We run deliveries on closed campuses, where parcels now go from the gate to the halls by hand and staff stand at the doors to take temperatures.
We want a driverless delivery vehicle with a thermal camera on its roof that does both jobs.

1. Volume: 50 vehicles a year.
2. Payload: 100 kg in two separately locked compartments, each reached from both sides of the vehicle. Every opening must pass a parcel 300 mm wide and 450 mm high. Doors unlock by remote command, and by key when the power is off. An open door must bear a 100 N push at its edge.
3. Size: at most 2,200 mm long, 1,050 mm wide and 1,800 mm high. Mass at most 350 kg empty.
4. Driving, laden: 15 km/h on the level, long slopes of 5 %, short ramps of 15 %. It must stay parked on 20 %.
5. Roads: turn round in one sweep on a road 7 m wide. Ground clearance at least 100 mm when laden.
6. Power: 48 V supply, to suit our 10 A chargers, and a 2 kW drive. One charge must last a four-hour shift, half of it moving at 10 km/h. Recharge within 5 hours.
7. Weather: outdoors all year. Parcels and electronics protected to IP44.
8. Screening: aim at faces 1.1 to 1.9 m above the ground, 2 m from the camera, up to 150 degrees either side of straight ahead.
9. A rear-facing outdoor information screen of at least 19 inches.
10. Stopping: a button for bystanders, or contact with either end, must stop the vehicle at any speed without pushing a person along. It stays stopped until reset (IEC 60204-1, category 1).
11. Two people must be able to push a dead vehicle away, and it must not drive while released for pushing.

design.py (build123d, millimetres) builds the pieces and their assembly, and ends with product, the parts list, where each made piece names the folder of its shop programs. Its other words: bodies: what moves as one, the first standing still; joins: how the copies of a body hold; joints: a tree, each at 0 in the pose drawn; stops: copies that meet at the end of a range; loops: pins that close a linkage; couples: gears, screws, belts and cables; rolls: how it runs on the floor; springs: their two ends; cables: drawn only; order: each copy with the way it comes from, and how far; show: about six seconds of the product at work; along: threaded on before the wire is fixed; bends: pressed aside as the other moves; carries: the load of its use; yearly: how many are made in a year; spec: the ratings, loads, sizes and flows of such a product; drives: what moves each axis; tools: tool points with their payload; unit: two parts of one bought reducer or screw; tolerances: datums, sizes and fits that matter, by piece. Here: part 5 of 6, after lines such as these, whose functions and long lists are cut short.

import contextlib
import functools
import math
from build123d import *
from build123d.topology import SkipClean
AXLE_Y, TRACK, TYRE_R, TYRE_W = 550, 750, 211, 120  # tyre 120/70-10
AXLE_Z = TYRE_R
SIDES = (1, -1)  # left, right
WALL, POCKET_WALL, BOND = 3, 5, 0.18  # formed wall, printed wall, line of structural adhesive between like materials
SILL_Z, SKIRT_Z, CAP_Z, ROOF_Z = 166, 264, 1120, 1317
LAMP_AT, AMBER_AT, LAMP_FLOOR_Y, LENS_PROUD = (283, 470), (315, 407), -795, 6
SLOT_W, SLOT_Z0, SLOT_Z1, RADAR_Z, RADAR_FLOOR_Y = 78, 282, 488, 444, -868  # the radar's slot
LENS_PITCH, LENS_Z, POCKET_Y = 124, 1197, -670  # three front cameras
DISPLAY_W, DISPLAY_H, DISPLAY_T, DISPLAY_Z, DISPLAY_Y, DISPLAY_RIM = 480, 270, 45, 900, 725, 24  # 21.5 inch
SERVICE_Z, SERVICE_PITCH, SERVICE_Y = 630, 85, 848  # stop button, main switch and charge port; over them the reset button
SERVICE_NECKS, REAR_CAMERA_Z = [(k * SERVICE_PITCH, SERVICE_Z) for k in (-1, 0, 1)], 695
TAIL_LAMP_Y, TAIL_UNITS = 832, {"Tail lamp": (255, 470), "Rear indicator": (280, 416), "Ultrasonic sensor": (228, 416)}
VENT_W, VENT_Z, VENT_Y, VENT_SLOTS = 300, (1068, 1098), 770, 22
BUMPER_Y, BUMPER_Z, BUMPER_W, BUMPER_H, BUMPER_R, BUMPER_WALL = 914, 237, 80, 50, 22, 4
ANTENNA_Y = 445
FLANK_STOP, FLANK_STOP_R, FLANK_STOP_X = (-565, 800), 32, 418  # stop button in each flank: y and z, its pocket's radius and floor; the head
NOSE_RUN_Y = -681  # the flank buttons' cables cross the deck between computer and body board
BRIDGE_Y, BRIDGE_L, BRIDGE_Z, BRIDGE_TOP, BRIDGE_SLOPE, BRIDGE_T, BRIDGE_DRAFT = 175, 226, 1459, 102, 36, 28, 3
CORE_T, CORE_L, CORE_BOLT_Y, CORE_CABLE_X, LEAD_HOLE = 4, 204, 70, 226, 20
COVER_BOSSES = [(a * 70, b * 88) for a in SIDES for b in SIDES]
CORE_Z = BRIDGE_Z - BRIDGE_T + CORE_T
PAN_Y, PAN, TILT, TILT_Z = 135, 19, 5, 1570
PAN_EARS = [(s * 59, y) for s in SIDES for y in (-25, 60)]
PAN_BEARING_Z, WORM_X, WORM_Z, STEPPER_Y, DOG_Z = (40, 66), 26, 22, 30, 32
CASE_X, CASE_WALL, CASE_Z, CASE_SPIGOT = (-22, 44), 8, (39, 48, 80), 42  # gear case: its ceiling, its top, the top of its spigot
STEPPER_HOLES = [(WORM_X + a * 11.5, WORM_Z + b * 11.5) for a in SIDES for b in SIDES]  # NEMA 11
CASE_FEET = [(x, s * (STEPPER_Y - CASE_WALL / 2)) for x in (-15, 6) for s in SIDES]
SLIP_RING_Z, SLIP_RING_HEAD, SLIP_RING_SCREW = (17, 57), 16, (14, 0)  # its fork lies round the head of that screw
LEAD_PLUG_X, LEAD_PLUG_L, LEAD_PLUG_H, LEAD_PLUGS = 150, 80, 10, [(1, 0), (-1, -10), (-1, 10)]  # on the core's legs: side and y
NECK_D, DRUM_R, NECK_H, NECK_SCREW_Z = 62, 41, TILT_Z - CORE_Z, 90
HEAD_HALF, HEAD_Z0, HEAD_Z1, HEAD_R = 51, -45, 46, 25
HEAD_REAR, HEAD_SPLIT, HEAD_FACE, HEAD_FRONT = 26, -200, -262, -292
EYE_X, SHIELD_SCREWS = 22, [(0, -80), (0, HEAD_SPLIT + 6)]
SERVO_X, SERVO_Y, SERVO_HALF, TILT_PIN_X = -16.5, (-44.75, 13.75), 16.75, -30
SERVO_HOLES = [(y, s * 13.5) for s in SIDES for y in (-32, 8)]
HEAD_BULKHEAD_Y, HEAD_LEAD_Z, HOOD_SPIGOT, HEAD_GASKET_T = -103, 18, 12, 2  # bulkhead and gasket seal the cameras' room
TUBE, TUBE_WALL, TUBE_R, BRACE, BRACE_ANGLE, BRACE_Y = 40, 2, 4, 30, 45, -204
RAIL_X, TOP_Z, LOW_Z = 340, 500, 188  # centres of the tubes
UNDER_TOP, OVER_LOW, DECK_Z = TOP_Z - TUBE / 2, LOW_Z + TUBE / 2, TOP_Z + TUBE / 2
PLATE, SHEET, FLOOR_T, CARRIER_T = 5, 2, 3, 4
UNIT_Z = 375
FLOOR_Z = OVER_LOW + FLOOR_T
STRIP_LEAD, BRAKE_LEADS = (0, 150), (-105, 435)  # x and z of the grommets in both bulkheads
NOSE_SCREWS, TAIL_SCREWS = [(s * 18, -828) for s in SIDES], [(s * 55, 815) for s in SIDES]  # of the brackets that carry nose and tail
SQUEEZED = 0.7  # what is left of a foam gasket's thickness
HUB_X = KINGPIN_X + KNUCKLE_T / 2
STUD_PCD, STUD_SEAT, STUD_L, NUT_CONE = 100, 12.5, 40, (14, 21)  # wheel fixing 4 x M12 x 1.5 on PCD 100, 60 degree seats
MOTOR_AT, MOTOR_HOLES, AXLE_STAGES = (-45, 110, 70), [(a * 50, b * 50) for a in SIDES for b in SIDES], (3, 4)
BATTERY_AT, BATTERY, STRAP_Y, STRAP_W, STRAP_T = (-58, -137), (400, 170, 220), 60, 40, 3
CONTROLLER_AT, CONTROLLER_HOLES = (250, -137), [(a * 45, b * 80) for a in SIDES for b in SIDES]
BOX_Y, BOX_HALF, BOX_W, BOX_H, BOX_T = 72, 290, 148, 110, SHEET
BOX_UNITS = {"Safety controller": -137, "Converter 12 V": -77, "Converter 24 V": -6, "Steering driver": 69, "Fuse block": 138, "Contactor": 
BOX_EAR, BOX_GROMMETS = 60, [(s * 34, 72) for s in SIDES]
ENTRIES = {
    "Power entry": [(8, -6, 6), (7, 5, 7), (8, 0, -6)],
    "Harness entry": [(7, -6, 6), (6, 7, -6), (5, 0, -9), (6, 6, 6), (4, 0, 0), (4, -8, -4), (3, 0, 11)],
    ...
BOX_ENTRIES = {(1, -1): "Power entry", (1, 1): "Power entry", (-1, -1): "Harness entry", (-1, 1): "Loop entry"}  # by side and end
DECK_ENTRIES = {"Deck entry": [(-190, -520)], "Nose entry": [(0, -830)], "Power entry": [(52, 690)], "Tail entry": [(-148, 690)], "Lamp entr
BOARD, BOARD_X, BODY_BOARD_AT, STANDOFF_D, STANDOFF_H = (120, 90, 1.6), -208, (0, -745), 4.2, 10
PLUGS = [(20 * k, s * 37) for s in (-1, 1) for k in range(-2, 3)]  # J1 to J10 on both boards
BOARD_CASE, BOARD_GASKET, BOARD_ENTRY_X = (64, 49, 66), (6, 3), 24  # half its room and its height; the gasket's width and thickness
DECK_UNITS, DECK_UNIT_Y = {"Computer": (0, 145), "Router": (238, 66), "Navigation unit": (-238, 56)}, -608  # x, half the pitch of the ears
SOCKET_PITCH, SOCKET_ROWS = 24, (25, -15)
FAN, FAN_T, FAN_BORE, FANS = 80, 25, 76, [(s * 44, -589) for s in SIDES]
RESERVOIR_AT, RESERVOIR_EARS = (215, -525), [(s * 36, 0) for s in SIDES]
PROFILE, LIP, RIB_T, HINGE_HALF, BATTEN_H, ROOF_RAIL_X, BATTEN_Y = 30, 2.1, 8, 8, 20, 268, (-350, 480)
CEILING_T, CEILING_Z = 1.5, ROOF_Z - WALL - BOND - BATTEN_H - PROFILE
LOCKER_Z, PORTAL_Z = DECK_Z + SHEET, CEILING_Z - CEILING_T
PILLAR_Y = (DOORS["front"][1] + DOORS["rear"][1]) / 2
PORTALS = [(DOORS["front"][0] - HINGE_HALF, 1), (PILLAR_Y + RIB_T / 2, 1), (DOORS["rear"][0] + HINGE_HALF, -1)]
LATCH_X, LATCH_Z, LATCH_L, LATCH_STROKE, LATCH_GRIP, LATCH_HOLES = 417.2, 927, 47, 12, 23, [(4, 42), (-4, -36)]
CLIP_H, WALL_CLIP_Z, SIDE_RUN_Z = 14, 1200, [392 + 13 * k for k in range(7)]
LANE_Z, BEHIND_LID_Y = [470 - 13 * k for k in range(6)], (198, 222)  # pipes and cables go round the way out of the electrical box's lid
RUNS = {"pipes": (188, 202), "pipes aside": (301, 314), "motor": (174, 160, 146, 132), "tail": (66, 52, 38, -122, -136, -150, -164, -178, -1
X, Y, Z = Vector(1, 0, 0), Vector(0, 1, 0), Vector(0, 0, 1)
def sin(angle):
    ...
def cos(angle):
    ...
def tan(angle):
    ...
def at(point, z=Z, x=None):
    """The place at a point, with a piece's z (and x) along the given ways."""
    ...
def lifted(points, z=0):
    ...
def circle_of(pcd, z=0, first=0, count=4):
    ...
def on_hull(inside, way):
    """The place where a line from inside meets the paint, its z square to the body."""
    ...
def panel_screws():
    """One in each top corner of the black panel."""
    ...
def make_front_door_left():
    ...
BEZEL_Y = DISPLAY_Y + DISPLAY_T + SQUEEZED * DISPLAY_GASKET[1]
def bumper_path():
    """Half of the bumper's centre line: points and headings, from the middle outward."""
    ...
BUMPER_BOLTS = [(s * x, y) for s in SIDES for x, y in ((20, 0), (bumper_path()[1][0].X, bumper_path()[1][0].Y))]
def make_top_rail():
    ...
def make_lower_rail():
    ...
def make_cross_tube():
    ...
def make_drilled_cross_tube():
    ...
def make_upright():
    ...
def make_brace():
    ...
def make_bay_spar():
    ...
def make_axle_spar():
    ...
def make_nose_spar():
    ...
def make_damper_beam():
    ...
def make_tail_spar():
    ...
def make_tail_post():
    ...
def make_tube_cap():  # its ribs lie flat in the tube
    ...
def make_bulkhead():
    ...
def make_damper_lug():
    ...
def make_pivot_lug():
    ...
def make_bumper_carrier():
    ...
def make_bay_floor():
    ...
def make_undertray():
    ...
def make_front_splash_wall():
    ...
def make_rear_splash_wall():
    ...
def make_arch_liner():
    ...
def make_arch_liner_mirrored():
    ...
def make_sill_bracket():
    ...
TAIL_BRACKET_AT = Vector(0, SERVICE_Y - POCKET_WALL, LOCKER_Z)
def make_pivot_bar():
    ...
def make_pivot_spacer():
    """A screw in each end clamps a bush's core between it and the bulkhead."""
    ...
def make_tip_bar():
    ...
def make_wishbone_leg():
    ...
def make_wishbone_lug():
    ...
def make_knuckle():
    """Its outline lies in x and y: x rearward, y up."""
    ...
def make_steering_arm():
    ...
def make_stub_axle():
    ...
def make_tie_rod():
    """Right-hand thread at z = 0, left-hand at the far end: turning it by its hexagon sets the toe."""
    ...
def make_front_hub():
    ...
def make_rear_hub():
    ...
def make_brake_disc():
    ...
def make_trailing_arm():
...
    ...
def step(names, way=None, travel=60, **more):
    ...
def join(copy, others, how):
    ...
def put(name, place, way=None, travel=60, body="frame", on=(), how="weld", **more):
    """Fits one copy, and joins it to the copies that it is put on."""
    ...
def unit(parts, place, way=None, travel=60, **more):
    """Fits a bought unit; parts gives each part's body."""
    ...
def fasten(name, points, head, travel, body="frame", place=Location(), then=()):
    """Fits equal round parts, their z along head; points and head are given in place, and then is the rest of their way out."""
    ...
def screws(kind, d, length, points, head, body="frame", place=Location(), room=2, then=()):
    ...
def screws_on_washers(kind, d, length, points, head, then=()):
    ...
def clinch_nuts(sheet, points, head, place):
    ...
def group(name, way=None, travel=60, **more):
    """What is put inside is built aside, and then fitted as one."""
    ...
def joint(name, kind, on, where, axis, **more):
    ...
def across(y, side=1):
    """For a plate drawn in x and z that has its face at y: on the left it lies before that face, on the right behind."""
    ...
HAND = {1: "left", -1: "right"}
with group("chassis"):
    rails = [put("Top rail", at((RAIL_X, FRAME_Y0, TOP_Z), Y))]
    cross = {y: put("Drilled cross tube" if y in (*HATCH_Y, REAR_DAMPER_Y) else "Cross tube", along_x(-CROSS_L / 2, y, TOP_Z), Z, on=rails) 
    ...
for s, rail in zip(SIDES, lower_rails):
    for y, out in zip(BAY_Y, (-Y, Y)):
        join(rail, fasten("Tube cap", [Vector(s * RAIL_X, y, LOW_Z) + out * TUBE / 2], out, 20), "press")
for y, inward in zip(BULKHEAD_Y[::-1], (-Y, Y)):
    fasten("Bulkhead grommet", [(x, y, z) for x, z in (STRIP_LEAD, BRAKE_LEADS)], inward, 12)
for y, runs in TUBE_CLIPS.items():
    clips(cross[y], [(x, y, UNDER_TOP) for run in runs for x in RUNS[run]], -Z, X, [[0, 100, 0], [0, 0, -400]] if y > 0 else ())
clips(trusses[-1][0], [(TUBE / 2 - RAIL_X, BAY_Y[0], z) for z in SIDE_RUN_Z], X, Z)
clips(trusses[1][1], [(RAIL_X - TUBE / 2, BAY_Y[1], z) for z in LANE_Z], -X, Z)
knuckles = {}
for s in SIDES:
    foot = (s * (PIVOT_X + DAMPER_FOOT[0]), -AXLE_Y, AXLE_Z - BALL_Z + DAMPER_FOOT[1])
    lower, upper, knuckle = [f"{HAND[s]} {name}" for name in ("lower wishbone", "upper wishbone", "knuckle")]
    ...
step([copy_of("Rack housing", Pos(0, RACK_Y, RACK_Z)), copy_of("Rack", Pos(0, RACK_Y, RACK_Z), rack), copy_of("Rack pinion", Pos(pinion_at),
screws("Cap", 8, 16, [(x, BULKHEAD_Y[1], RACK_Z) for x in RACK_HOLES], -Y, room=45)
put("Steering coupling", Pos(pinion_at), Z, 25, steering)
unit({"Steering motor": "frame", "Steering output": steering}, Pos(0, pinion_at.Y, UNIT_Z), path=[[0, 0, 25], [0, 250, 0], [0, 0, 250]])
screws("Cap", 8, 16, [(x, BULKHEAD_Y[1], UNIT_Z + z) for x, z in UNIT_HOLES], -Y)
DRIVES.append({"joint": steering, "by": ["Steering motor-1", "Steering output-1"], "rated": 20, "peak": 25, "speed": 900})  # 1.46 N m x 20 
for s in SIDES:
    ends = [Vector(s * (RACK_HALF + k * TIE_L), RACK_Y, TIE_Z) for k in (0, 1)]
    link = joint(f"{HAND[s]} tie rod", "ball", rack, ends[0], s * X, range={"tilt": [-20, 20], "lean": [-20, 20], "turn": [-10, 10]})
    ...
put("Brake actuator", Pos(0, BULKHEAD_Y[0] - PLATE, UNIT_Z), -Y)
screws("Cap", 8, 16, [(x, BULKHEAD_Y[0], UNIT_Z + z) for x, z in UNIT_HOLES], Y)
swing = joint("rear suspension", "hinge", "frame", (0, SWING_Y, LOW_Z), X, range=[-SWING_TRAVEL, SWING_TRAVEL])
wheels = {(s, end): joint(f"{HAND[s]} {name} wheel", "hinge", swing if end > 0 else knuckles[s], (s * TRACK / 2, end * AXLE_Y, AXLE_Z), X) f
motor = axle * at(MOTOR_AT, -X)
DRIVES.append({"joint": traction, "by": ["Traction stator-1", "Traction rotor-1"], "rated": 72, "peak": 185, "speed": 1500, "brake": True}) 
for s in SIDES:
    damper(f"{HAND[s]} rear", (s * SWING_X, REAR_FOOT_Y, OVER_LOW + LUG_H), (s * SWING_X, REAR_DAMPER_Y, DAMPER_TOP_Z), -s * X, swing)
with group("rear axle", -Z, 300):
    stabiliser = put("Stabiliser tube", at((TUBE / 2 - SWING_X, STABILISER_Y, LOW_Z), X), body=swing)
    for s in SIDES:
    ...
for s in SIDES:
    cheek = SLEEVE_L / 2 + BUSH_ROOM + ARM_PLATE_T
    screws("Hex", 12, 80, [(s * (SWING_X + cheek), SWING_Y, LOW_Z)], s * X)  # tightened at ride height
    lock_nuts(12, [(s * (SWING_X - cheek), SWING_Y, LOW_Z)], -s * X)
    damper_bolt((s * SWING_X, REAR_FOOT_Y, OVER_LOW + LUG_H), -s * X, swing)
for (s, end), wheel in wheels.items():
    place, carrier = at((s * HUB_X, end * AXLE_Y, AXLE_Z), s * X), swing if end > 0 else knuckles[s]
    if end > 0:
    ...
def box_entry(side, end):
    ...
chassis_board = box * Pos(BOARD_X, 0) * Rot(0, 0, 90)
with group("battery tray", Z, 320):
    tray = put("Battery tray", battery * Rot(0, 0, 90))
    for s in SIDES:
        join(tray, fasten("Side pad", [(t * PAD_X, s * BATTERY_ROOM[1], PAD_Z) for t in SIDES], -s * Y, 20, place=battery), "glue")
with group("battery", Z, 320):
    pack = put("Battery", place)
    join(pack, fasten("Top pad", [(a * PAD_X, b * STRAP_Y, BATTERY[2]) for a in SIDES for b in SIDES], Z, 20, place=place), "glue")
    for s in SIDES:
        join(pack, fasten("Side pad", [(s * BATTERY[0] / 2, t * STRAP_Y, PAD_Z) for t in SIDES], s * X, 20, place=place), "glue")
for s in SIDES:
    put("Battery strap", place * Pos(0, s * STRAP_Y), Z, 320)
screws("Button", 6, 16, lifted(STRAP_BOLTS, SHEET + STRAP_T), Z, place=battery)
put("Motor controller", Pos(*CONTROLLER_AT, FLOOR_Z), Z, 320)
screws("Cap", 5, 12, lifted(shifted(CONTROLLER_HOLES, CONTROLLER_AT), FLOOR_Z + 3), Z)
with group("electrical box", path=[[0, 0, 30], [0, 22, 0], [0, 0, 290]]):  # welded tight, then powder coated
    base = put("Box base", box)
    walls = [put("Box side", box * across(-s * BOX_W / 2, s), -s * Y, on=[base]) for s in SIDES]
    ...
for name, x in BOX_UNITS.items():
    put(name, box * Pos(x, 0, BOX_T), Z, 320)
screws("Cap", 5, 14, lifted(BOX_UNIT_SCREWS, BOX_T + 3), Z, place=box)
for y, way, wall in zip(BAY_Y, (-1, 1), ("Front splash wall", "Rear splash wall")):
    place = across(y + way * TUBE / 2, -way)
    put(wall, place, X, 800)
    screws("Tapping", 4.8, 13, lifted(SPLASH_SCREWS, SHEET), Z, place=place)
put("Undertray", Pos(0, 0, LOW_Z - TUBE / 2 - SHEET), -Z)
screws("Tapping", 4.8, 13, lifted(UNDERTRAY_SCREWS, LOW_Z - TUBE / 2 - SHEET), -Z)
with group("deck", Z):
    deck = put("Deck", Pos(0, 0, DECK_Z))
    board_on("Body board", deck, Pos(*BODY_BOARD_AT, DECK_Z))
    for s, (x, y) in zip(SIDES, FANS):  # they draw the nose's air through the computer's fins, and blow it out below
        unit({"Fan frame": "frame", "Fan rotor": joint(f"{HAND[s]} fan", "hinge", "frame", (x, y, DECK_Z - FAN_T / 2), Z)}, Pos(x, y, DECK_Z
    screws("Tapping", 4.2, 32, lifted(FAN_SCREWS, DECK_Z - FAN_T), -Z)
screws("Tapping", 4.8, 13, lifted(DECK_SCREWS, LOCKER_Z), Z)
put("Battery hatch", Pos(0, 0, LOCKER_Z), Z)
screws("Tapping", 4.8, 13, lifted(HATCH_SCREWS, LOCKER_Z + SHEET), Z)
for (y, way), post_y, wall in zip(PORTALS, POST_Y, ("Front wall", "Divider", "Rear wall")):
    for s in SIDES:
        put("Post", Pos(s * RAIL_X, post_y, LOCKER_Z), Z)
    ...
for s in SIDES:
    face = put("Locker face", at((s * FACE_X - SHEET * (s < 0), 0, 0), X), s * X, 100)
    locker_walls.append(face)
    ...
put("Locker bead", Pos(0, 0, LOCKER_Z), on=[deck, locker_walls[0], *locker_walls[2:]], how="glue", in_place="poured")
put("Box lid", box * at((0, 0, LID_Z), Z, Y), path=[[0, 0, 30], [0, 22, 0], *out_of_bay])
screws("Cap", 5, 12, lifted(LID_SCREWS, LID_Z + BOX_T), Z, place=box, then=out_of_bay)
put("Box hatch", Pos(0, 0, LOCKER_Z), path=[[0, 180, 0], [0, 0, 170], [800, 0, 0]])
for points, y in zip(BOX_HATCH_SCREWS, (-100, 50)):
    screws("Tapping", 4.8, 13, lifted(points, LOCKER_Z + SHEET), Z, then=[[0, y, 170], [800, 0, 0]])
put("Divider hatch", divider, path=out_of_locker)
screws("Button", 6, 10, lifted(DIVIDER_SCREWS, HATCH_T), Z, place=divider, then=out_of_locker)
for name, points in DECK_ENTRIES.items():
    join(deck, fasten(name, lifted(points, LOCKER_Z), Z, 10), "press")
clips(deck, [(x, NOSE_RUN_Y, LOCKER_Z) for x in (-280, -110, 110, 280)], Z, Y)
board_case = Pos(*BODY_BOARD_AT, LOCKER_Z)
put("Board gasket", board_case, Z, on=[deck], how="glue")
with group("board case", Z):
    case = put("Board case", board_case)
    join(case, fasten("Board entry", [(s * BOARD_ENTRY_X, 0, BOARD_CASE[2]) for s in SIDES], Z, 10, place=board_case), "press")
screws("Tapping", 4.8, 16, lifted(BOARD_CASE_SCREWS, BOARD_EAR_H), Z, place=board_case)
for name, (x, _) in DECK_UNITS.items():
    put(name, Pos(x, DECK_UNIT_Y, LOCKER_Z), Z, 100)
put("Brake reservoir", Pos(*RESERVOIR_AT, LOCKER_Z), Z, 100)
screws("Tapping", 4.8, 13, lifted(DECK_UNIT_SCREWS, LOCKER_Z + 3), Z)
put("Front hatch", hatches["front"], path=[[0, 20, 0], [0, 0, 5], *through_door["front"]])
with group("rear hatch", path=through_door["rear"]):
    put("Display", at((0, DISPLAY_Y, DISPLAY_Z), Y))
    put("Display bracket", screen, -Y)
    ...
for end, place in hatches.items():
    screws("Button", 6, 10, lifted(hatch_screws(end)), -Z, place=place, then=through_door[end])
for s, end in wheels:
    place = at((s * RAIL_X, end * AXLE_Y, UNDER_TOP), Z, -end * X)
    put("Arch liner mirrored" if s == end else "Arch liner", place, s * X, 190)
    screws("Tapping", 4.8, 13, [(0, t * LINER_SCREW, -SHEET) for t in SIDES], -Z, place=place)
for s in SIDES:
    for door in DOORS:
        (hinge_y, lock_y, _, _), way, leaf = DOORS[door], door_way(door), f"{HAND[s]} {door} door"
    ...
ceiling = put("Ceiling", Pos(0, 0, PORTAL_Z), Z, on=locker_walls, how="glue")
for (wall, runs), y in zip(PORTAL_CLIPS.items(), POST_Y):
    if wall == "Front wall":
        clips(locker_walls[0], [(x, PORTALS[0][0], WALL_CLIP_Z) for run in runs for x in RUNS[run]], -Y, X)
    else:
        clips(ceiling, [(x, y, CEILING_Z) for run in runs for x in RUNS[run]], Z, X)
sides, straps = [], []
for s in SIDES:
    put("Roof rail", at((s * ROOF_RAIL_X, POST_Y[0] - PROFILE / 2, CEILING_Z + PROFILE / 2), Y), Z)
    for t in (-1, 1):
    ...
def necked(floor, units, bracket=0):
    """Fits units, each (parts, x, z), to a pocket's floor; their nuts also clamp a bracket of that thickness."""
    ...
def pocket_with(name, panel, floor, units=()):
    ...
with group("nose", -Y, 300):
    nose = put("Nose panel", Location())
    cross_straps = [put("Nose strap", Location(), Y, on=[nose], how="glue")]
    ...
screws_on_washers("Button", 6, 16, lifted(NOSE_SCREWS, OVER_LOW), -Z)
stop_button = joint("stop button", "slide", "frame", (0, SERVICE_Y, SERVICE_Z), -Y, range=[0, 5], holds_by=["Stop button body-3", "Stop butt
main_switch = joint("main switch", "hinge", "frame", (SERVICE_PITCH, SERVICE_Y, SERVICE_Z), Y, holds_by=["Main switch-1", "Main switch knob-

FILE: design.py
with group("tail", Y, 300):
    tail = put("Tail panel", Location())
    cross_straps.append(put("Tail strap", Location(), -Y, on=[tail], how="glue"))
    pocket_with("Vent pocket", tail, VENT_Y)
    pocket_with("Service pocket", tail, SERVICE_Y, [("Rear camera", 0, REAR_CAMERA_Z), ("Reset button", SERVICE_PITCH, REAR_CAMERA_Z)])
    with group("tail bracket", -Y):
        clinch_nuts(put("Tail bracket", at(TAIL_BRACKET_AT, Z, -Y)), lifted(TAIL_SCREWS, LOCKER_Z + CARRIER_T), Z, Location())
    controls = ["Charge port", {"Stop button body": "frame", "Stop button head": stop_button}, {"Main switch": "frame", "Main switch knob": main_switch}]
    necked(SERVICE_Y, [(parts, x, z) for parts, (x, z) in zip(controls, SERVICE_NECKS)], CARRIER_T)
    for s in SIDES:
        pocket_with(f"Tail lamp pocket {HAND[s]}", tail, TAIL_LAMP_Y, [(name, s * x, z) for name, (x, z) in TAIL_UNITS.items()])
    put("Display window", Location(), Y, on=[tail], how="glue")
    bezel = [put("Display bezel left", Location(), -Y, on=[tail], how="glue")]
    bezel.append(put("Display bezel right", Location(), -Y, 120, on=[tail, *bezel], how="glue"))
    put("Display gasket", across(BEZEL_Y), -Y, on=bezel, how="glue")
screws_on_washers("Button", 6, 16, lifted(TAIL_SCREWS, DECK_Z), -Z, then=[[0, -68, 0], [0, 0, -450]])
for name, panel in (("Nose bead", nose), ("Tail bead", tail)):  # gunned in from below
    put(name, Location(), on=[deck, panel, *sides], how="glue", in_place="poured")
with group("roof", Z, 250):
    roof = put("Roof panel", Location())
    pocket_with("Camera pocket", roof, POCKET_Y, [("Front camera", k * LENS_PITCH, LENS_Z) for k in (-1, 0, 1)])
    for s in SIDES:
        unit({"Antenna base": "frame", "Antenna dome": "frame"}, Pos(0, s * ANTENNA_Y, ROOF_Z), Z)
        fasten("Antenna washer", [(0, s * ANTENNA_Y, ROOF_Z - WALL)], -Z, 20)
        fasten("Jam nut M16", [(0, s * ANTENNA_Y, ROOF_Z - WALL - 3)], -Z, 20)
        put("Cable grommet" if s > 0 else "Twin grommet", at((RUNS["bridge"][s > 0], BRIDGE_Y, ROOF_Z), Z, Y), Z, 10, on=[roof], how="press")
        # The battens move with the roof: they lie on the rails, and only the bridge's screws hold them there.
        put("Roof batten", at((s * ROOF_RAIL_X, BATTEN_Y[0], CEILING_Z + PROFILE + BATTEN_H / 2), Y), -Z, 220, on=[roof], how="glue")
for panel in (nose, tail, roof):
    join(panel, straps, "glue")
join(roof, cross_straps, "glue")
put("Black panel", Location(), -Y, 300, on=[nose, roof], how="glue")
for place in panel_screws():
    screws("Tapping", 4.8, 13, [(0, 0, WALL + BOND)], Z, place=place)
put("Fascia", Location(), -Y, 150, on=[nose], how="glue")

# ---- bumpers and wheels
for turn in (0, 180):
    place = Rot(0, 0, turn) * Pos(0, -BUMPER_Y, BUMPER_Z)
    tip, heading = bumper_path()[-1]
    with group(f"bumper at {turn}", way_of(place, -Y), 200):
        bar = put("Bumper", place)
        join(bar, fasten("Rivet nut", lifted(BUMPER_BOLTS, -BUMPER_H / 2), -Z, 20, place=place), "press")  # set, its neck folds behind the wall
        put("Contact strip", place, way_of(place, -Y), on=[bar], how="glue")
        for s in SIDES:
            cap = place * at((s * tip.X, tip.Y, 0), (s * cos(heading), sin(heading), 0), X)
            put("Bumper cap", cap, way_of(cap), 20, on=[bar], how="glue")
    screws("Button", 6, 20, lifted(BUMPER_BOLTS, -BUMPER_H / 2 - CARRIER_T), -Z, place=place)
for (s, end), wheel in wheels.items():
    place = at((s * TRACK / 2, end * AXLE_Y, AXLE_Z), s * X)
    with group(wheel, s * X, 200):
        put("Tyre", place, s * X, 130, wheel, on=[put("Wheel", place, body=wheel)], how="press")  # levered over the flange and seated by air
    fasten("Wheel nut", circle_of(STUD_PCD, sum(WHEEL_PAD)), Z, 40, wheel, place)

# ---- bridge and camera
bridge, mast = Pos(0, BRIDGE_Y, ROOF_Z), Pos(0, PAN_Y, CORE_Z)
panned = mast * Rot(0, 0, PAN)
neck = panned * Pos(0, 0, NECK_H)
head = neck * Rot(TILT, 0, 0)
stepper = mast * at((WORM_X, STEPPER_Y, WORM_Z), -Y)
pan = joint("camera pan", "hinge", "frame", mast.position, Z, range=[-170 - PAN, 170 - PAN])
worm = joint("pan worm", "hinge", "frame", stepper.position, Y)
tilt = joint("camera tilt", "hinge", pan, neck.position, way_of(neck, X), range=[-30 - TILT, 30 - TILT])  # over the bridge's corners and rear the controller stops it at 18 down
lead_plugs = [bridge * Pos(0, y) * at(*on_core_leg(s, LEAD_PLUG_X), -s * X) * Pos(0, 0, CORE_T) for s, y in LEAD_PLUGS]
with group("bridge", Z, 100):
    core = put("Bridge core", bridge)
    for spot, out in CORE_LEADS:
        fasten("Core grommet", [spot], -out, 12, place=bridge)
    for place in lead_plugs:
        put("Lead plug", place, way_of(place), 25, on=[core], how="glue")
    screws("Cap", 4, 6, [(*SLIP_RING_SCREW, 0)], Z, place=mast)
    with group("pan drive", Z):
        case = put("Gear case", mast)
        with group("worm shaft", Y, 65):
            shaft = put("Worm", stepper, body=worm)
            for z, t in zip(WORM_BEARING_Z, SIDES):
                inner, outer = unit({"Worm bearing inner": worm, "Worm bearing outer": "frame"}, stepper * Pos(0, 0, z), t * Y, 10)
                join(shaft, [inner], "press")
                join(case, [outer], "glue")
        fasten("Worm shim", [(0, 0, WORM_END)], -Z, 10, place=stepper)
        unit({"Stepper": "frame", "Stepper rotor": worm}, stepper, Y, 30)
        screws("Cap", 2.5, 12, [(x, STEPPER_Y - CASE_WALL, z) for x, z in STEPPER_HOLES], -Y, place=mast, room=55)
        # Each bearing is pressed on by its inner ring, with the spindle's top on the anvil.
        pan_bearing = {"Pan bearing inner": pan, "Pan bearing outer": "frame"}
        with group("pan spindle", Z, 70):
            spindle = put("Pan spindle", panned, body=pan)
            rings = [unit(pan_bearing, mast * Pos(0, 0, PAN_BEARING_Z[1]), -Z)]
        rings.append(unit(pan_bearing, mast * Pos(0, 0, PAN_BEARING_Z[0]), -Z))
        join(spindle, [inner for inner, _ in rings], "press")
        join(case, [outer for _, outer in rings], "glue")
        put("Pan seal", mast * Pos(0, 0, PAN_BEARING_Z[1] + PAN_SEAT_L), Z, 30, on=[case], how="press")
        gear = put("Worm wheel", panned, -Z, 45, pan)
        put("Home magnet", mast * at((-15, 6, WORM_Z - 5), -Z), -Z, 20, pan, on=[gear], how="glue")
        fasten("Set screw", [(-16, 0, DOG_Z)], -X, 20, pan, panned)
        join(spindle, unit({"Slip ring body": pan, "Slip ring shaft": "frame"}, mast, -Z)[:1], "glue")
        put("Spindle grommet", panned * Pos(0, 0, SPINDLE[-1][1]), Z, 10, pan, on=[spindle], how="press")
    screws("Cap", 4, 12, lifted(CASE_FEET, -CORE_T), -Z, place=mast)
    put("Home sensor", mast * Pos(-29, 12), Z, on=[core], how="glue")
    put("Pan housing", mast, Z, 105)
    screws("Cap", 4, 10, lifted(PAN_EARS, 6), Z, place=mast)
screws("Button", 6, 35, [(a * ROOF_RAIL_X, b * CORE_BOLT_Y, CORE_T) for a in SIDES for b in SIDES], Z, place=bridge)  # feet and screws are bedded in sealant
with group("bridge cover", Z, 220):
    cover = put("Bridge cover", bridge)
    join(cover, step([copy_of("Cover boss", bridge * Pos(*p)) for p in lifted(COVER_BOSSES, CORE_Z - ROOF_Z)], -Z), "glue")
screws("Button", 6, 16, lifted(COVER_BOSSES, CORE_Z - ROOF_Z - CORE_T), -Z, place=bridge)
for s in SIDES:
    put("Foot strip", on_hull((s * (arch_corners(0)[0][0] + FOOT_STRIP_W / 2), BRIDGE_Y, CAP_Z), Z), Z, on=[roof], how="glue")
with group("neck", Z, 40):
    join(put("Neck", neck, body=pan), fasten("Tilt insert", [(TILT_PIN_X, 0, 0)], -X, 15, pan, neck), "press")  # melted in
screws("Cap", 4, 12, [(0, 19, NECK_SCREW_Z)], Y, pan, panned)
step([copy_of("Tilt servo", neck, pan), copy_of("Tilt horn", head, tilt)], way_of(neck, X), 45)
screws("Cap", 2.5, 10, [(SERVO_X - 5, y, z) for y, z in SERVO_HOLES], -X, pan, neck)
with group("head shell", way_of(head, -Y), 100):
    shell = put("Head shell", head, body=tilt)
    join(shell, fasten("Cable grommet", [(0, HEAD_BULKHEAD_Y, HEAD_LEAD_Z)], Y, 140, tilt, head), "press")
    put("Head gasket", head * across(HEAD_SPLIT + HOOD_SPIGOT + SQUEEZED * HEAD_GASKET_T), way_of(head, -Y), 20, tilt, on=[shell], how="glue")
screws("Cap", 3, 12, [(CHEEK_X + 8, y, z) for y, z in HORN_HOLES], X, tilt, head)
fasten("Tilt pin", [(TILT_PIN_X - 16, 0, 0)], -X, 35, pan, neck)
with group("hood", way_of(head, -Y), 30):
    hood = put("Head hood", head, body=tilt)
    for s, camera, glass in ((1, "Thermal camera", "Germanium window"), (-1, "Face camera", "Glass window")):
        put(glass, head * at((s * EYE_X, HEAD_FACE, 0), Y), way_of(head, -Y), 40, tilt, on=[hood], how="glue")
        put(camera, head * at((s * EYE_X, CAMERA_Y, 0), -Y), way_of(head, Y), 75, tilt)
    screws("Tapping", 2.9, 9.5, [(x, CAMERA_Y + 2, z) for x, z in CAMERA_SCREWS], Y, tilt, head)
put("Sun shield", head, way_of(head), 60, tilt)
screws("Tapping", 2.9, 13, lifted(SHIELD_SCREWS, HEAD_Z1 + 3), Z, tilt, head)
screws("Tapping", 2.9, 13, lifted(SHIELD_SCREWS[1:], HEAD_Z0), -Z, tilt, head)
DRIVES.append({"joint": pan, "by": ["Stepper-1", "Stepper rotor-1"], "rated": 1.2, "peak": 2.4, "speed": 45})  # 0.12 N m x 50 x 0.4, half of it at speed
DRIVES.append({"joint": tilt, "by": ["Tilt servo-1", "Tilt horn-1"], "rated": 2.1, "peak": 10.6, "speed": 40})  # rated at a fifth of its stall torque


# ================================================================ harness
CABLES = []
RED, ORANGE, LEAD, DATA, PIPE = "red rubber", "#e06a10 rubber", "black rubber", "blue rubber", "copper"


def cable(d, finish, *corners):
    """A cable through corners, each a point on the frame or (body, point), bent at four diameters where there is room."""
    bodies = [c[0] if isinstance(c, tuple) and len(c) == 2 else "frame" for c in corners]
    points = [Vector(c[1] if isinstance(c, tuple) and len(c) == 2 else c) for c in corners]
    runs = [b - a for a, b in zip(points, points[1:])]
    through = [(bodies[0], points[0], runs[0])]
    for k, (a, b) in enumerate(zip(runs, runs[1:]), 1):
        back = min(max(4 * d * tan(a.get_angle(b) / 2), d), a.length * (0.95 if k == 1 else 0.48), b.length * (0.95 if k == len(runs) - 1 else 0.48))
        through += [(bodies[k], points[k] - a.normalized() * back, a), (bodies[k], points[k] + b.normalized() * back, b)]
    through.append((bodies[-1], points[-1], runs[-1]))
    CABLES.append({"d": d, "finish": finish, "through": [[body, [round(v, 2) for v in p], [round(v, 4) for v in way.normalized()]] for body, p, way in through]})


BOX_TOP, GROMMET_Z, STUD_Z = FLOOR_Z + BOX_T + 38, FLOOR_Z + BOX_GROMMETS[0][1], FLOOR_Z + 68
CHASSIS_BOARD_Z = FLOOR_Z + STANDOFF_H + BOARD[2]
LOFT_Z, RUN_Z, RUN_Y, RUN_X = CEILING_Z + CLIP_H, UNDER_TOP - CLIP_H, PORTALS[0][0] - CLIP_H, TUBE / 2 - RAIL_X + CLIP_H

def terminal(name, x, y, high=0):
    """A terminal of a unit in the electrical box, and the corner above it."""
    return [(BOX_UNITS[name] + x, BOX_Y + y, z) for z in (BOX_TOP, GROMMET_Z + high)]


def chassis_plug(k, high=0):
    x, y, _ = point(chassis_board, PLUGS[k - 1])
    return [(x, y, z) for z in (CHASSIS_BOARD_Z, GROMMET_Z + high)]


def body_plug(k, side, hole, out):
    """From a plug of the body board out through a hole in the entry on that side of its case."""
    (x, y), (_, u, v), top = PLUGS[k - 1], ENTRIES["Board entry"][hole], STANDOFF_H + BOARD[2] - SHEET
    return [point(board_case, p) for p in ((x, y, top), (x, y, top + 18), *[(side * BOARD_ENTRY_X + u, v, BOARD_CASE[2] + z) for z in (-22, out)])]


def box_exit(side, end, hole, out=28):
    """Through a hole in an entry of the electrical box."""
    _, u, v = ENTRIES[BOX_ENTRIES[side, end]][hole]
    return [point(box_entry(side, end), (u, v, z)) for z in (-28, out)]


def side_run(k, dx=0, dz=0):
    """Forward along the right rail, through its clip number k, so far beside the clip's middle."""
    return [(RUN_X + dx, y, SIDE_RUN_Z[k] + dz) for y in (-40, -285)]


def through_deck(name, hole, low, high, k=0):
    """Up through a hole in an entry of the deck."""
    (x, y), (_, u, v) = DECK_ENTRIES[name][k], ENTRIES[name][hole]
    return [(x + u, y + v, z) for z in (low, high)]


def riser(k, hole, high, dx=0, dz=0):
    """A side run that goes on up into the nose."""
    foot, top = through_deck("Deck entry", hole, SIDE_RUN_Z[k] + dz, high)
    return [*side_run(k, dx, dz), (foot[0], -305, foot[2]), foot, top]


def lane(k, x):
    """Rearward along the left rail through its clip number k, and inward behind the lid to the clip at x."""
    return [(-RUN_X, 100, LANE_Z[k]), (-RUN_X, BEHIND_LID_Y[1], LANE_Z[k]), (x, BEHIND_LID_Y[1], RUN_Z)]


def to_brake(k, dz):
    """A side run that goes on through both bulkheads, round the damper."""
    x, z = BRAKE_LEADS
    return [*side_run(k), *[(u, y, z + dz) for u, y in ((x, -300), (x, -470), (-40, -510), (-40, -590), (x, -625), (x, -695))]]


def to_tail(k, low):
    """Across behind the electrical box at the height low, up the splash wall, and rearward through the clips."""
    x, y = RUNS["tail"][k], BEHIND_LID_Y[0]
    return [(math.copysign(RUN_X, x), y, low), (x, y, low), (x, y, RUN_Z), (x, 610, RUN_Z)]


def loft(x, low=950):
    """Up the front wall and over its edge."""
    return [(x, RUN_Y, low), (x, RUN_Y, LOFT_Z)]


def over_lockers(x, aside):
    """Rearward over the ceiling, and down beside the display."""
    return [*loft(x), (x, 610, LOFT_Z), (math.copysign(aside, x), 640, 1100), (math.copysign(aside, x), 720, 700)]


def socket(name, k, high, row=0):
    """Down into the socket k places from the middle of a unit on the deck."""
    return [(DECK_UNITS[name][0] + SOCKET_PITCH * k, DECK_UNIT_Y + SOCKET_ROWS[row], z) for z in (high, LOCKER_Z + (100 if name == "Computer" else 52))]


def pole(k):
    return (BATTERY_AT[0] + BATTERY[0] / 2 + 12, BATTERY_AT[1] + 26 * k, FLOOR_Z + SHEET + 180)


def stud(k, high):
    return [(CONTROLLER_AT[0] + 20 * k, CONTROLLER_AT[1] + 40, z) for z in (high, STUD_Z)]


def neck_end(x, floor, z, length=NECK_L, lead=35):
    out = math.copysign(1, floor)
    return [(x, floor - out * (length + lead), z), (x, floor - out * length, z)]


# 48 V
cable(8, RED, *terminal("Fuse block", 18, -36, 6), *box_exit(1, -1, 0), (318, 32, 360), (300, -111, 393), pole(1))
cable(7, LEAD, *terminal("Fuse block", -18, -36, 18), *box_exit(1, -1, 1), (320, 43, 380), (316, -163, 393), pole(-1))
cable(8, LEAD, pole(-1), (210, -163, 393), *stud(-2, 340))
cable(8, RED, *terminal("Contactor", 16, -34, -6), *box_exit(1, -1, 2), (318, -25, 285), (262, -60, 350), *stud(-1, 335))
for k, x in enumerate((18, -18)):
    cable(8, RED, *terminal("Fuse block", x, 36, 8 + 12 * k), *box_exit(1, 1, 2 * k), *to_tail(k, 295 - 20 * k), *through_deck("Power entry", 2 * k, RUN_Z, SERVICE_Z + 9 * k - 4.5), *neck_end(SERVICE_PITCH, SERVICE_Y, SERVICE_Z + 9 * k - 4.5, POTTED_L))
cable(4, RED, *terminal("Fuse block", 0, 22, 14), *terminal("Charge relay", 0, -22, 14)[::-1])
cable(4, LEAD, *terminal("Fuse block", -18, -36, 26), *terminal("Charge relay", 0, -44, 26)[::-1])
cable(7, ORANGE, *terminal("Charge relay", 0, 39, 7), box_exit(1, 1, 1, 32)[1], *to_tail(2, 255), *through_deck("Power entry", 1, RUN_Z, 580), *neck_end(-SERVICE_PITCH, SERVICE_Y, SERVICE_Z - 3, POTTED_L, 45))
cable(8, RED, *terminal("Fuse block", -18, 36, -2), *terminal("Contactor", -16, 34, -2)[::-1])
cable(6, RED, *terminal("Contactor", 16, -34, 26), *terminal("Fuse block", 6, -22, 26)[::-1])
for k, name in enumerate(("Steering driver", "Converter 24 V", "Converter 12 V")):
    cable(5, RED, *terminal("Fuse block", -6, 11 * k - 22, 11 * k), *terminal(name, 14, 11 * k, 11 * k)[::-1])
    cable(5, LEAD, *terminal("Fuse block", -18, -36, 10 * k + 4), *terminal(name, 14, -42, 10 * k + 4)[::-1])
for k, x in enumerate(RUNS["motor"][:3]):
    lug_at = Vector(MOTOR_AT[0] - 78 + 18 * k, AXLE_Y + MOTOR_AT[1] - 30, AXLE_Z + MOTOR_AT[2] + 72)
    cable(8, ORANGE, *stud(k, LANE_Z[k + 2])[::-1], (-RUN_X, -25, LANE_Z[k + 2]), *lane(k + 2, x), (x, 330, RUN_Z), (swing, (lug_at.X, 520, 330)), (swing, lug_at - Y * 50), (swing, lug_at))
cable(7, ORANGE, *terminal("Steering driver", -16, -34, 6), *box_exit(-1, -1, 0), (-318, 44, 400), *side_run(6), (130, -285, SIDE_RUN_Z[6]), (130, -285, UNIT_Z), (130, -330, UNIT_Z))
# 24 V and 12 V, two cores each
cable(6, RED, *terminal("Converter 24 V", -14, -40, -6), *box_exit(-1, -1, 1), *riser(3, 0, 650), *socket("Computer", -5, 660))
cable(5, RED, *terminal("Converter 12 V", -14, -30, -8), *box_exit(-1, -1, 2), *riser(2, 1, 700), (-160, -754, 700), *body_plug(1, -1, 0, 112)[::-1])
cable(5, RED, *terminal("Converter 12 V", -14, -10, -14), *chassis_plug(1, -14)[::-1])
cable(6, RED, *terminal("Converter 24 V", -14, -20, 14), *box_exit(-1, -1, 3), *to_brake(4, -2), (BRAKE_LEADS[0], -695, UNIT_Z + 31))
cable(3, RED, *terminal("Converter 24 V", -14, 40, -10), *terminal("Safety controller", 15, 44, -10)[::-1])
# CAN and brakes
cable(4, DATA, *chassis_plug(2), *box_exit(-1, -1, 4), *riser(1, 2, 680), *socket("Computer", -4, 680))
cable(3, DATA, *chassis_plug(5, 26), *terminal("Steering driver", -16, 30, 26)[::-1])
cable(4, DATA, *chassis_plug(4, 22), *box_exit(-1, -1, 5, 20), (RUN_X, -38, 270), (250, -38, 285), (250, -38, 245), (250, -67, 245))
cable(4, DATA, pole(0), (240, -137, 393), (250, -228, 330), (250, -228, 245), (250, -207, 245))
cable(3, DATA, *chassis_plug(3, 10), *box_exit(-1, -1, 6), *to_brake(5, 4), (-20, -695, 445), (-20, -695, UNIT_Z + 36))
x = RUNS["motor"][3]
cable(5, LEAD, (220, -67, 245), (220, -44, 245), (220, -44, LANE_Z[5]), (-RUN_X, -30, LANE_Z[5]), *lane(5, x), (x, 330, RUN_Z), (swing, (-170, 520, 345)), (swing, (-245, 560, 310)), (swing, (-245, 600, 306)))


# stop circuit: outputs, contactor, a cable for each channel of the button, reset, plug switch, contact strips, brake release
def from_box(hole):
    """Out of the electrical box to the tail."""
    return [*box_exit(-1, 1, hole, 22), *to_tail(hole + 3, 265 + 7 * hole)]


cable(4, LEAD, *chassis_plug(6, 16), *terminal("Safety controller", 15, -44, 16)[::-1])
cable(3, LEAD, *chassis_plug(7, 30), *terminal("Safety controller", 15, -22, 30)[::-1])
cable(4, LEAD, *terminal("Safety controller", 15, 22, 30), *terminal("Contactor", 16, 34, 30)[::-1])
for d, hole, start, x, z, length in (
    (4, 0, terminal("Safety controller", -15, 44), 4, SERVICE_Z, POTTED_L),
    (4, 3, terminal("Safety controller", -15, 34), -4, SERVICE_Z, POTTED_L),
    (3, 1, terminal("Safety controller", 0, 39, 8), SERVICE_PITCH, REAR_CAMERA_Z, NECK_L),
    (3, 2, chassis_plug(8, -8), -SERVICE_PITCH, SERVICE_Z + 5, POTTED_L),
):
    cable(d, LEAD, *start, *from_box(hole), *through_deck("Tail entry", hole, RUN_Z, z - 40 + 7 * hole), *neck_end(x, SERVICE_Y, z, length))
x, z = RUNS["tail"][7], STRIP_LEAD[1]
for end, route in ((1, [*from_box(4), (x, 790, RUN_Z), (x, 750, 190), (0, 770, 198)]), (-1, [*box_exit(-1, 1, 6, 22), (-314, 0, 310), *side_run(0, 0, 2), (-150, -295, SIDE_RUN_Z[0]), (-150, -300, 200), (-110, -320, z), (0, -360, z), (0, -680, z), (0, -740, 198)])):
    cable(3, LEAD, *terminal("Safety controller", -15, end * 22, -4 - 4 * end), *route, (0, end * (BUMPER_Y + 30), 202), (0, end * (BUMPER_Y + 40), BUMPER_Z - 13))
cable(3, LEAD, *chassis_plug(9, 8), *from_box(5), (-230, 730, 440), *[(swing, point(motor, RELEASE_SWITCH_AT) + Z * lead) for lead in (50, 0)])


def flank_end(s, dy, dz, low):
    """Up beside a flank's stop button from the height low, and into it."""
    (y, z), end = FLANK_STOP, FLANK_STOP_X - POTTED_L
    return [(s * (end - 35), y + dy, low), (s * (end - 35), y + dy, z + dz), (s * end, y + dy, z + dz)]


# the flank buttons lie in series with the tail's: each channel has its own cable to the right one, and another on to the left one
for k, t in enumerate(SIDES):
    cable(3, LEAD, *terminal("Safety controller", 0, 30 - 9 * k, 30), *box_exit(-1, 1, 7 + k, 22), (-314, 0, 308), *riser(0, 5 + k, 560, 1.75 * t, -1.1), *flank_end(-1, 4 * t, 4, 560))
    low = LOCKER_Z + CLIP_H
    cable(3, LEAD, *flank_end(-1, 4 * t, -4, low)[::-1], *[(x, NOSE_RUN_Y + 2 * t, low) for x in (-336, 336)], *flank_end(1, 4 * t, 0, low))
# lamps and latches; their leads rise so far that the body board's case slides up along them, clear of the plugs
for (s, k), run_x in zip(((-1, 3), (1, 4)), RUNS["lamps"]):
    for (x, z), hole in ((LAMP_AT, 1), (AMBER_AT, 2)):
        down = through_deck("Nose entry", hole + s + 1, 480 + 8 * hole, 718 - 8 * hole)[::-1]
        cable(3, LEAD, *body_plug(k, s, hole, 130 - 8 * hole), *down, (s * 225, -790, down[1][2]), *neck_end(s * x, LAMP_FLOOR_Y, z, lead=12))
    (x, z), (u, v) = TAIL_UNITS["Tail lamp"], TAIL_UNITS["Rear indicator"]
    cable(5, LEAD, *body_plug(5, s, 3, 170), *over_lockers(run_x, 272), *through_deck("Lamp entry", 0, z + 4, 580, s > 0)[::-1], neck_end(s * x, TAIL_LAMP_Y, z + 4)[1])
    cable(3, LEAD, *neck_end(s * x, TAIL_LAMP_Y, z - 4, lead=20)[::-1], *neck_end(s * u, TAIL_LAMP_Y, v, lead=20))
for k, x, t in zip((6, 7, 9, 10), RUNS["latches"], (-1, 1, 1, -1)):
    s, y = math.copysign(1, x), PILLAR_Y + t * 12
    cable(3, LEAD, *body_plug(k, s, 4 + (t > 0), 150), *loft(x, 1150), (x, y, LOFT_Z - 9), (s * 362, y, LOFT_Z - 9), (s * 385, y, 1225), (s * LATCH_X, y, 1050), (s * LATCH_X, y, LATCH_Z + 48))
cable(5, DATA, *body_plug(2, 1, 0, 104), (70, -754, 690), (70, -660, 690), (-72, -660, 690), *socket("Computer", -3, 690))
# sensors, fans, radio and display, each with its supply in the same cable
for k in (-1, 0, 1):
    cable(4, DATA, *socket("Computer", k, 660)[::-1], (k * SOCKET_PITCH, -640, 780), (k * LENS_PITCH, -583, 1120), *neck_end(k * LENS_PITCH, POCKET_Y, LENS_Z, lead=60))
x, z = TAIL_UNITS["Ultrasonic sensor"]
for s, run_x in zip((-1, 1), RUNS["rear sensors"]):
    cable(3, DATA, *socket("Computer", 2 * s, 700, 1)[::-1], *over_lockers(run_x, 280), *through_deck("Lamp entry", 1, 480, 580, s > 0)[::-1], *neck_end(s * x, TAIL_LAMP_Y, z))
cable(4, DATA, *socket("Computer", 3, 700, 1)[::-1], *over_lockers(RUNS["rear sensors"][2], 288), *neck_end(0, SERVICE_Y, REAR_CAMERA_Z))
for k, (x, y) in enumerate(FANS):
    down = through_deck("Deck entry", 3 + k, RUN_Z, 660)[::-1]
    cable(3, LEAD, *socket("Computer", -k, 660, 1)[::-1], *down, (-150, -495 - 5 * k, RUN_Z), (x, -495 - 5 * k, RUN_Z), *[(x, y + FAN / 2 + lead, DECK_Z - FAN_T / 2) for lead in (25, 0)])
cable(4, DATA, *socket("Computer", 2, 660)[::-1], (105, -690, 660), (105, -830, 600), *through_deck("Nose entry", 0, RADAR_Z, 600)[::-1], neck_end(0, RADAR_FLOOR_Y, RADAR_Z)[1])
cable(5, DATA, *socket("Computer", 5, 655)[::-1], *socket("Router", -1, 655))
cable(4, DATA, *socket("Navigation unit", 1, 715)[::-1], *socket("Computer", -4, 715, 1))
x = RUNS["display"][0]
cable(6, LEAD, *socket("Computer", 3, 700)[::-1], *loft(x), (x, 615, LOFT_Z), (x, 615, 700), (x, 680, 700), (x, 680, 1010), (x, DISPLAY_Y, 1010))  # its loop lets the rear hatch stand in the locker
for k, (s, x) in enumerate(zip(SIDES, RUNS["rear antenna"] + RUNS["front antenna"])):
    cable(3, LEAD, *socket("Navigation unit", k - 1, 720)[::-1], *loft(x), (x, s * ANTENNA_Y, LOFT_Z), (0, s * ANTENNA_Y, LOFT_Z), (0, s * ANTENNA_Y, ROOF_Z - NECK_L))


def plug_end(plug, way):
    """Into a plug on the bridge, from below (-1) or from above (1)."""
    return [point(lead_plugs[plug], (way * (LEAD_PLUG_L / 2 + lead), 0, LEAD_PLUG_H)) for lead in (22 + 6 * way, 0)]


def to_bridge(plug, k, row=0, by=0):
    """From the computer over the lockers, and up inside one leg of the bridge to its plug, so far beside the middle of clips and grommets."""
    x = RUNS["bridge"][LEAD_PLUGS[plug][0] > 0]
    return [*socket("Computer", k, 730, row)[::-1], *loft(x + 0.9 * by), (x, BRIDGE_Y + by, LOFT_Z), (x, BRIDGE_Y + by, ROOF_Z + 39), *plug_end(plug, -1)]


def to_neck(by):
    """From the turning side of the slip ring up the spindle, and forward out of the neck."""
    return [(pan, point(neck, (by, y, z))) for y, z in ((0, SLIP_RING_Z[1] - NECK_H), (0, -23), (-64, -23))]


cable(4, LEAD, *to_bridge(0, 4))
cable(4, LEAD, *plug_end(0, 1)[::-1], *[point(mast, p) for p in ((78, 50, 11), (70, 100, 11), (-12, 102, 11), (-12, 62, 11), (WORM_X - 14, 62, 14))])
cable(3, LEAD, *[point(mast, p) for p in ((-29, 20, 10), (-29, 45, 10), (WORM_X - 14, 45, 14))])
for finish, plug, k, row, (_, by, _) in ((DATA, 1, -2, 0, TWIN_CABLES[1]), (LEAD, 2, -3, 1, TWIN_CABLES[0])):
    cable(4, finish, *to_bridge(plug, k, row, by))
    cable(4, finish, *plug_end(plug, 1)[::-1], *[point(mast, p) for p in ((-76 + by, by - 4, 11), (-22, by - 4, 9), (1 - SLIP_RING_HEAD / 2, by, 9))])
slack = ((-36, -68, 4), (0, -78, HEAD_LEAD_Z))
cable(4, DATA, *to_neck(TWIN_CABLES[1][1]), *[(tilt, point(head, p)) for p in (*slack, (0, -130, HEAD_LEAD_Z), (-EYE_X, CAMERA_Y + 60, 0), (-EYE_X, CAMERA_Y + 22, 0))])
cable(4, LEAD, *to_neck(TWIN_CABLES[0][1]), *[(pan, point(neck, (12, y, 6))) for y in (-64, SERVO_Y[0])])
cable(3, LEAD, *[(tilt, point(head, p)) for p in ((-EYE_X, CAMERA_Y + 22, 10), (-EYE_X, CAMERA_Y + 48, 10), (EYE_X, CAMERA_Y + 48, 10), (EYE_X, CAMERA_Y + 30, 10))])
# brake lines; the front hoses hang in a loop for lock and travel; each rear pipe goes on as a hose from its last clip, drawn as one line
cable(8, LEAD, (*RESERVOIR_AT, LOCKER_Z - 14), (*RESERVOIR_AT, 460), (RESERVOIR_AT[0], -765, 435), (100, -765, UNIT_Z + 48), (100, -727, UNIT_Z + 48))
for s in SIDES:
    union = Vector(s * (HUB_X - 10), -AXLE_Y - 90, AXLE_Z)
    cable(5, LEAD, (135 + 10 * s, -695, UNIT_Z - 18), (135 + 10 * s, -695, 305), (s * 105, -775, 275), (s * 175, -785, 245), (knuckles[s], union + (-s * 75, -10, 0)), (knuckles[s], union))
    union = Vector(s * (HUB_X - 10), AXLE_Y - 90, AXLE_Z)
    x, aside = RUNS["pipes"][s > 0], RUNS["pipes aside"][s > 0]
    under_deck = [(u, y, RUN_Z) for u, y in ((x, -695), (x, -410), (aside, -290), (aside, 10))]
    cable(5, PIPE, (145 + 7 * s, -695, UNIT_Z + 18), (145 + 7 * s, -695, 430 - 6 * s), *under_deck, *lane(s < 0, x), (x, 290, RUN_Z), (swing, (s * 120, 375, 235)), (swing, (s * 272, 385, 233)), (swing, (s * 272, union.Y, AXLE_Z)), (swing, union))


def copies(name, piece):
    return [place * piece for place in PLACES[name]]


if __name__ == "__main__":
    assembly = Compound(children=[
        *copies("Top rail", make_top_rail()),  # Top rail
        *copies("Cross tube", make_cross_tube()),  # Cross tube
        *copies("Drilled cross tube", make_drilled_cross_tube()),  # Drilled cross tube
        *copies("Damper beam", make_damper_beam()),  # Damper beam
        *copies("Damper lug", make_damper_lug()),  # Damper lug
        *copies("Upright", make_upright()),  # Upright
        *copies("Brace", make_brace()),  # Brace
        *copies("Lower rail", make_lower_rail()),  # Lower rail
        *copies("Tail spar", make_tail_spar()),  # Tail spar
        *copies("Tail post", make_tail_post()),  # Tail post
        *copies("Pivot lug", make_pivot_lug()),  # Pivot lug
        *copies("Bay spar", make_bay_spar()),  # Bay spar
        *copies("Bulkhead", make_bulkhead()),  # Bulkhead
        *copies("Axle spar", make_axle_spar()),  # Axle spar
        *copies("Nose spar", make_nose_spar()),  # Nose spar
        *copies("Bumper carrier", make_bumper_carrier()),  # Bumper carrier
        *copies("Bay floor", make_bay_floor()),  # Bay floor
        *copies("Weld nut M6", make_weld_nut_m6()),  # Weld nut M6
        *copies("Weld nut M5", make_weld_nut_m5()),  # Weld nut M5
        *copies("Tube cap", make_tube_cap()),  # Tube cap
        *copies("Bulkhead grommet", make_bulkhead_grommet()),  # Bulkhead grommet
        *copies("Cable clip", make_cable_clip()),  # Cable clip
        *copies("Pivot bar", make_pivot_bar()),  # Pivot bar
        *copies("Wishbone leg", make_wishbone_leg()),  # Wishbone leg
        *copies("Tip bar", make_tip_bar()),  # Tip bar
        *copies("Pivot spacer", make_pivot_spacer()),  # Pivot spacer
        *copies("Wishbone bush core", make_wishbone_bush_core()),  # Wishbone bush core
        *copies("Wishbone bush", make_wishbone_bush()),  # Wishbone bush
        *copies("Hex screw 10x90", make_hex_screw(10, 90)),  # Hex screw 10x90
        *copies("Damper body", make_damper_body()),  # Damper body
        *copies("Damper rod", make_damper_rod()),  # Damper rod
        *copies("Damper spring", make_damper_spring()),  # Damper spring
        *copies("Bump rubber", make_bump_rubber()),  # Bump rubber
        *copies("Damper bolt", make_damper_bolt()),  # Damper bolt
        *copies("Lock nut M8", make_lock_nut(8)),  # Lock nut M8
        *copies("Wishbone lug", make_wishbone_lug()),  # Wishbone lug
        *copies("Knuckle", make_knuckle()),  # Knuckle
        *copies("Stub axle", make_stub_axle()),  # Stub axle
        *copies("Lock nut M16", make_lock_nut(16)),  # Lock nut M16
        *copies("Dowel", make_dowel()),  # Dowel
        *copies("Steering arm", make_steering_arm()),  # Steering arm
        *copies("Cap screw 8x30", make_cap_screw(8, 30)),  # Cap screw 8x30
        *copies("Ball joint housing", make_ball_joint_housing()),  # Ball joint housing
        *copies("Ball joint stud", make_ball_joint_stud()),  # Ball joint stud
        *copies("Ball joint boot", make_ball_joint_boot()),  # Ball joint boot
        *copies("Cap screw 10x25", make_cap_screw(10, 25)),  # Cap screw 10x25
        *copies("Rack housing", make_rack_housing()),  # Rack housing
        *copies("Rack", make_rack()),  # Rack
        *copies("Rack pinion", make_rack_pinion()),  # Rack pinion
        *copies("Cap screw 8x16", make_cap_screw(8, 16)),  # Cap screw 8x16
        *copies("Steering coupling", make_steering_coupling()),  # Steering coupling
        *copies("Steering motor", make_steering_motor()),  # Steering motor
        *copies("Steering output", make_steering_output()),  # Steering output
        *copies("Tie rod", make_tie_rod()),  # Tie rod
        *copies("Jam nut M10", make_jam_nut_m10()),  # Jam nut M10
        *copies("Ball socket", make_ball_socket()),  # Ball socket
        *copies("Ball stud", make_ball_stud()),  # Ball stud
        *copies("Jam nut M10 LH", make_jam_nut_m10_lh()),  # Jam nut M10 LH
        *copies("Ball socket LH", make_ball_socket_lh()),  # Ball socket LH
        *copies("Ball stud LH", make_ball_stud_lh()),  # Ball stud LH
        *copies("Brake actuator", make_brake_actuator()),  # Brake actuator
        *copies("Stabiliser tube", make_stabiliser_tube()),  # Stabiliser tube
        *copies("Trailing arm", make_trailing_arm()),  # Trailing arm
        *copies("Pivot sleeve", make_pivot_sleeve()),  # Pivot sleeve
        *copies("Axle plate", make_axle_plate()),  # Axle plate
        *copies("Arm gusset", make_arm_gusset()),  # Arm gusset
        *copies("Swing bush core", make_swing_bush_core()),  # Swing bush core
        *copies("Swing bush", make_swing_bush()),  # Swing bush

        *copies("Axle housing", make_axle_housing()),  # Axle housing
        *copies("Axle input", make_axle_input()),  # Axle input
        *copies("Layshaft", make_layshaft()),  # Layshaft
        *copies("Differential", make_differential()),  # Differential
        *copies("Half shaft", make_half_shaft()),  # Half shaft
        *copies("Cap screw 10x20", make_cap_screw(10, 20)),  # Cap screw 10x20
        *copies("Traction stator", make_traction_stator()),  # Traction stator
        *copies("Traction rotor", make_traction_rotor()),  # Traction rotor
        *copies("Parking brake", make_parking_brake()),  # Parking brake
        *copies("Brake lever", make_brake_lever()),  # Brake lever
        *copies("Release switch", make_release_switch()),  # Release switch
        *copies("Cap screw 8x25", make_cap_screw(8, 25)),  # Cap screw 8x25
        *copies("Hex screw 12x80", make_hex_screw(12, 80)),  # Hex screw 12x80
        *copies("Lock nut M12", make_lock_nut(12)),  # Lock nut M12
        *copies("Hub key", make_hub_key()),  # Hub key
        *copies("Rear hub", make_rear_hub()),  # Rear hub
        *copies("Wheel stud", make_wheel_stud()),  # Wheel stud
        *copies("Brake disc", make_brake_disc()),  # Brake disc
        *copies("Button screw 6x16", make_button_screw(6, 16)),  # Button screw 6x16
        *copies("Axle washer", make_axle_washer()),  # Axle washer
        *copies("Caliper", make_caliper()),  # Caliper
        *copies("Front hub", make_front_hub()),  # Front hub
        *copies("Hub bearing inner", make_hub_bearing_inner()),  # Hub bearing inner
        *copies("Hub bearing outer", make_hub_bearing_outer()),  # Hub bearing outer
        *copies("Circlip", make_circlip()),  # Circlip
        *copies("Cap screw 8x45", make_cap_screw(8, 45)),  # Cap screw 8x45
        *copies("Battery tray", make_battery_tray()),  # Battery tray
        *copies("Side pad", make_side_pad()),  # Side pad
        *copies("Battery", make_battery()),  # Battery
        *copies("Battery strap", make_battery_strap()),  # Battery strap
        *copies("Top pad", make_top_pad()),  # Top pad
        *copies("Motor controller", make_motor_controller()),  # Motor controller
        *copies("Cap screw 5x12", make_cap_screw(5, 12)),  # Cap screw 5x12
        *copies("Box base", make_box_base()),  # Box base
        *copies("Box side", make_box_side()),  # Box side
        *copies("Box rim", make_box_rim()),  # Box rim
        *copies("Box gasket", make_box_gasket()),  # Box gasket
        *copies("Standoff", make_standoff()),  # Standoff
        *copies("Chassis board", make_chassis_board()),  # Chassis board
        *copies("Cap screw 3x6", make_cap_screw(3, 6)),  # Cap screw 3x6
        *copies("Power entry", make_power_entry()),  # Power entry
        *copies("Harness entry", make_harness_entry()),  # Harness entry
        *copies("Loop entry", make_loop_entry()),  # Loop entry
        *copies("Safety controller", make_safety_controller()),  # Safety controller
        *copies("Converter 12 V", make_converter_12_v()),  # Converter 12 V
        *copies("Converter 24 V", make_converter_24_v()),  # Converter 24 V
        *copies("Steering driver", make_steering_driver()),  # Steering driver
        *copies("Fuse block", make_fuse_block()),  # Fuse block
        *copies("Contactor", make_contactor()),  # Contactor
        *copies("Charge relay", make_charge_relay()),  # Charge relay
        *copies("Cap screw 5x14", make_cap_screw(5, 14)),  # Cap screw 5x14
        *copies("Front splash wall", make_front_splash_wall()),  # Front splash wall
        *copies("Tapping screw 4.8x13", make_tapping_screw(4.8, 13)),  # Tapping screw 4.8x13
        *copies("Rear splash wall", make_rear_splash_wall()),  # Rear splash wall
        *copies("Undertray", make_undertray()),  # Undertray
        *copies("Deck", make_deck()),  # Deck
        *copies("Body board", make_body_board()),  # Body board
        *copies("Fan frame", make_fan_frame()),  # Fan frame
        *copies("Fan rotor", make_fan_rotor()),  # Fan rotor
        *copies("Tapping screw 4.2x32", make_tapping_screw(4.2, 32)),  # Tapping screw 4.2x32
        *copies("Battery hatch", make_battery_hatch()),  # Battery hatch
        *copies("Post", make_post()),  # Post
        *copies("Slot nut", make_slot_nut()),  # Slot nut
        *copies("Roof beam", make_roof_beam()),  # Roof beam
        *copies("Front wall", make_front_wall()),  # Front wall
        *copies("Clinch nut", make_clinch_nut()),  # Clinch nut
        *copies("Hinge jamb", make_hinge_jamb()),  # Hinge jamb
        *copies("Divider", make_divider()),  # Divider
        *copies("Latch jamb", make_latch_jamb()),  # Latch jamb
        *copies("Rear wall", make_rear_wall()),  # Rear wall
        *copies("Locker face", make_locker_face()),  # Locker face
        *copies("Button screw 8x50", make_button_screw(8, 50)),  # Button screw 8x50
        *copies("Button screw 6x10", make_button_screw(6, 10)),  # Button screw 6x10
        *copies("Sill bracket", make_sill_bracket()),  # Sill bracket
        *copies("Front gasket", make_front_gasket()),  # Front gasket
        *copies("Latch case", make_latch_case()),  # Latch case
        *copies("Latch bolt", make_latch_bolt()),  # Latch bolt
        *copies("Cap screw 4x30", make_cap_screw(4, 30)),  # Cap screw 4x30
        *copies("Rear gasket", make_rear_gasket()),  # Rear gasket
        *copies("Locker bead", make_locker_bead()),  # Locker bead
        *copies("Box lid", make_box_lid()),  # Box lid
        *copies("Box hatch", make_box_hatch()),  # Box hatch
        *copies("Divider hatch", make_divider_hatch()),  # Divider hatch
        *copies("Deck entry", make_deck_entry()),  # Deck entry
        *copies("Nose entry", make_nose_entry()),  # Nose entry
        *copies("Tail entry", make_tail_entry()),  # Tail entry
        *copies("Lamp entry", make_lamp_entry()),  # Lamp entry
        *copies("Board gasket", make_board_gasket()),  # Board gasket
        *copies("Board case", make_board_case()),  # Board case
        *copies("Board entry", make_board_entry()),  # Board entry
        *copies("Tapping screw 4.8x16", make_tapping_screw(4.8, 16)),  # Tapping screw 4.8x16
        *copies("Computer", make_computer()),  # Computer
        *copies("Router", make_router()),  # Router
        *copies("Navigation unit", make_navigation_unit()),  # Navigation unit
        *copies("Brake reservoir", make_brake_reservoir()),  # Brake reservoir
        *copies("Front hatch", make_front_hatch()),  # Front hatch
        *copies("Display", make_display()),  # Display
        *copies("Display bracket", make_display_bracket()),  # Display bracket
        *copies("Button screw 6x12", make_button_screw(6, 12)),  # Button screw 6x12
        *copies("Rear hatch", make_rear_hatch()),  # Rear hatch
        *copies("Lock nut M6", make_lock_nut(6)),  # Lock nut M6
        *copies("Arch liner mirrored", make_arch_liner_mirrored()),  # Arch liner mirrored
        *copies("Arch liner", make_arch_liner()),  # Arch liner
        *copies("Front door left", make_front_door_left()),  # Front door left
        *copies("Rib bead", make_rib_bead()),  # Rib bead
        *copies("Door rib", make_door_rib()),  # Door rib
        *copies("Lock angle", make_lock_angle()),  # Lock angle
        *copies("Lock barrel", make_lock_barrel()),  # Lock barrel
        *copies("Lock plug", make_lock_plug()),  # Lock plug
        *copies("Barrel nut", make_barrel_nut()),  # Barrel nut
        *copies("Lock cam", make_lock_cam()),  # Lock cam
        *copies("Web bead", make_web_bead()),  # Web bead
        *copies("Front door web", make_front_door_web()),  # Front door web
        *copies("Front stay web", make_front_stay_web()),  # Front stay web
        *copies("Front door liner", make_front_door_liner()),  # Front door liner
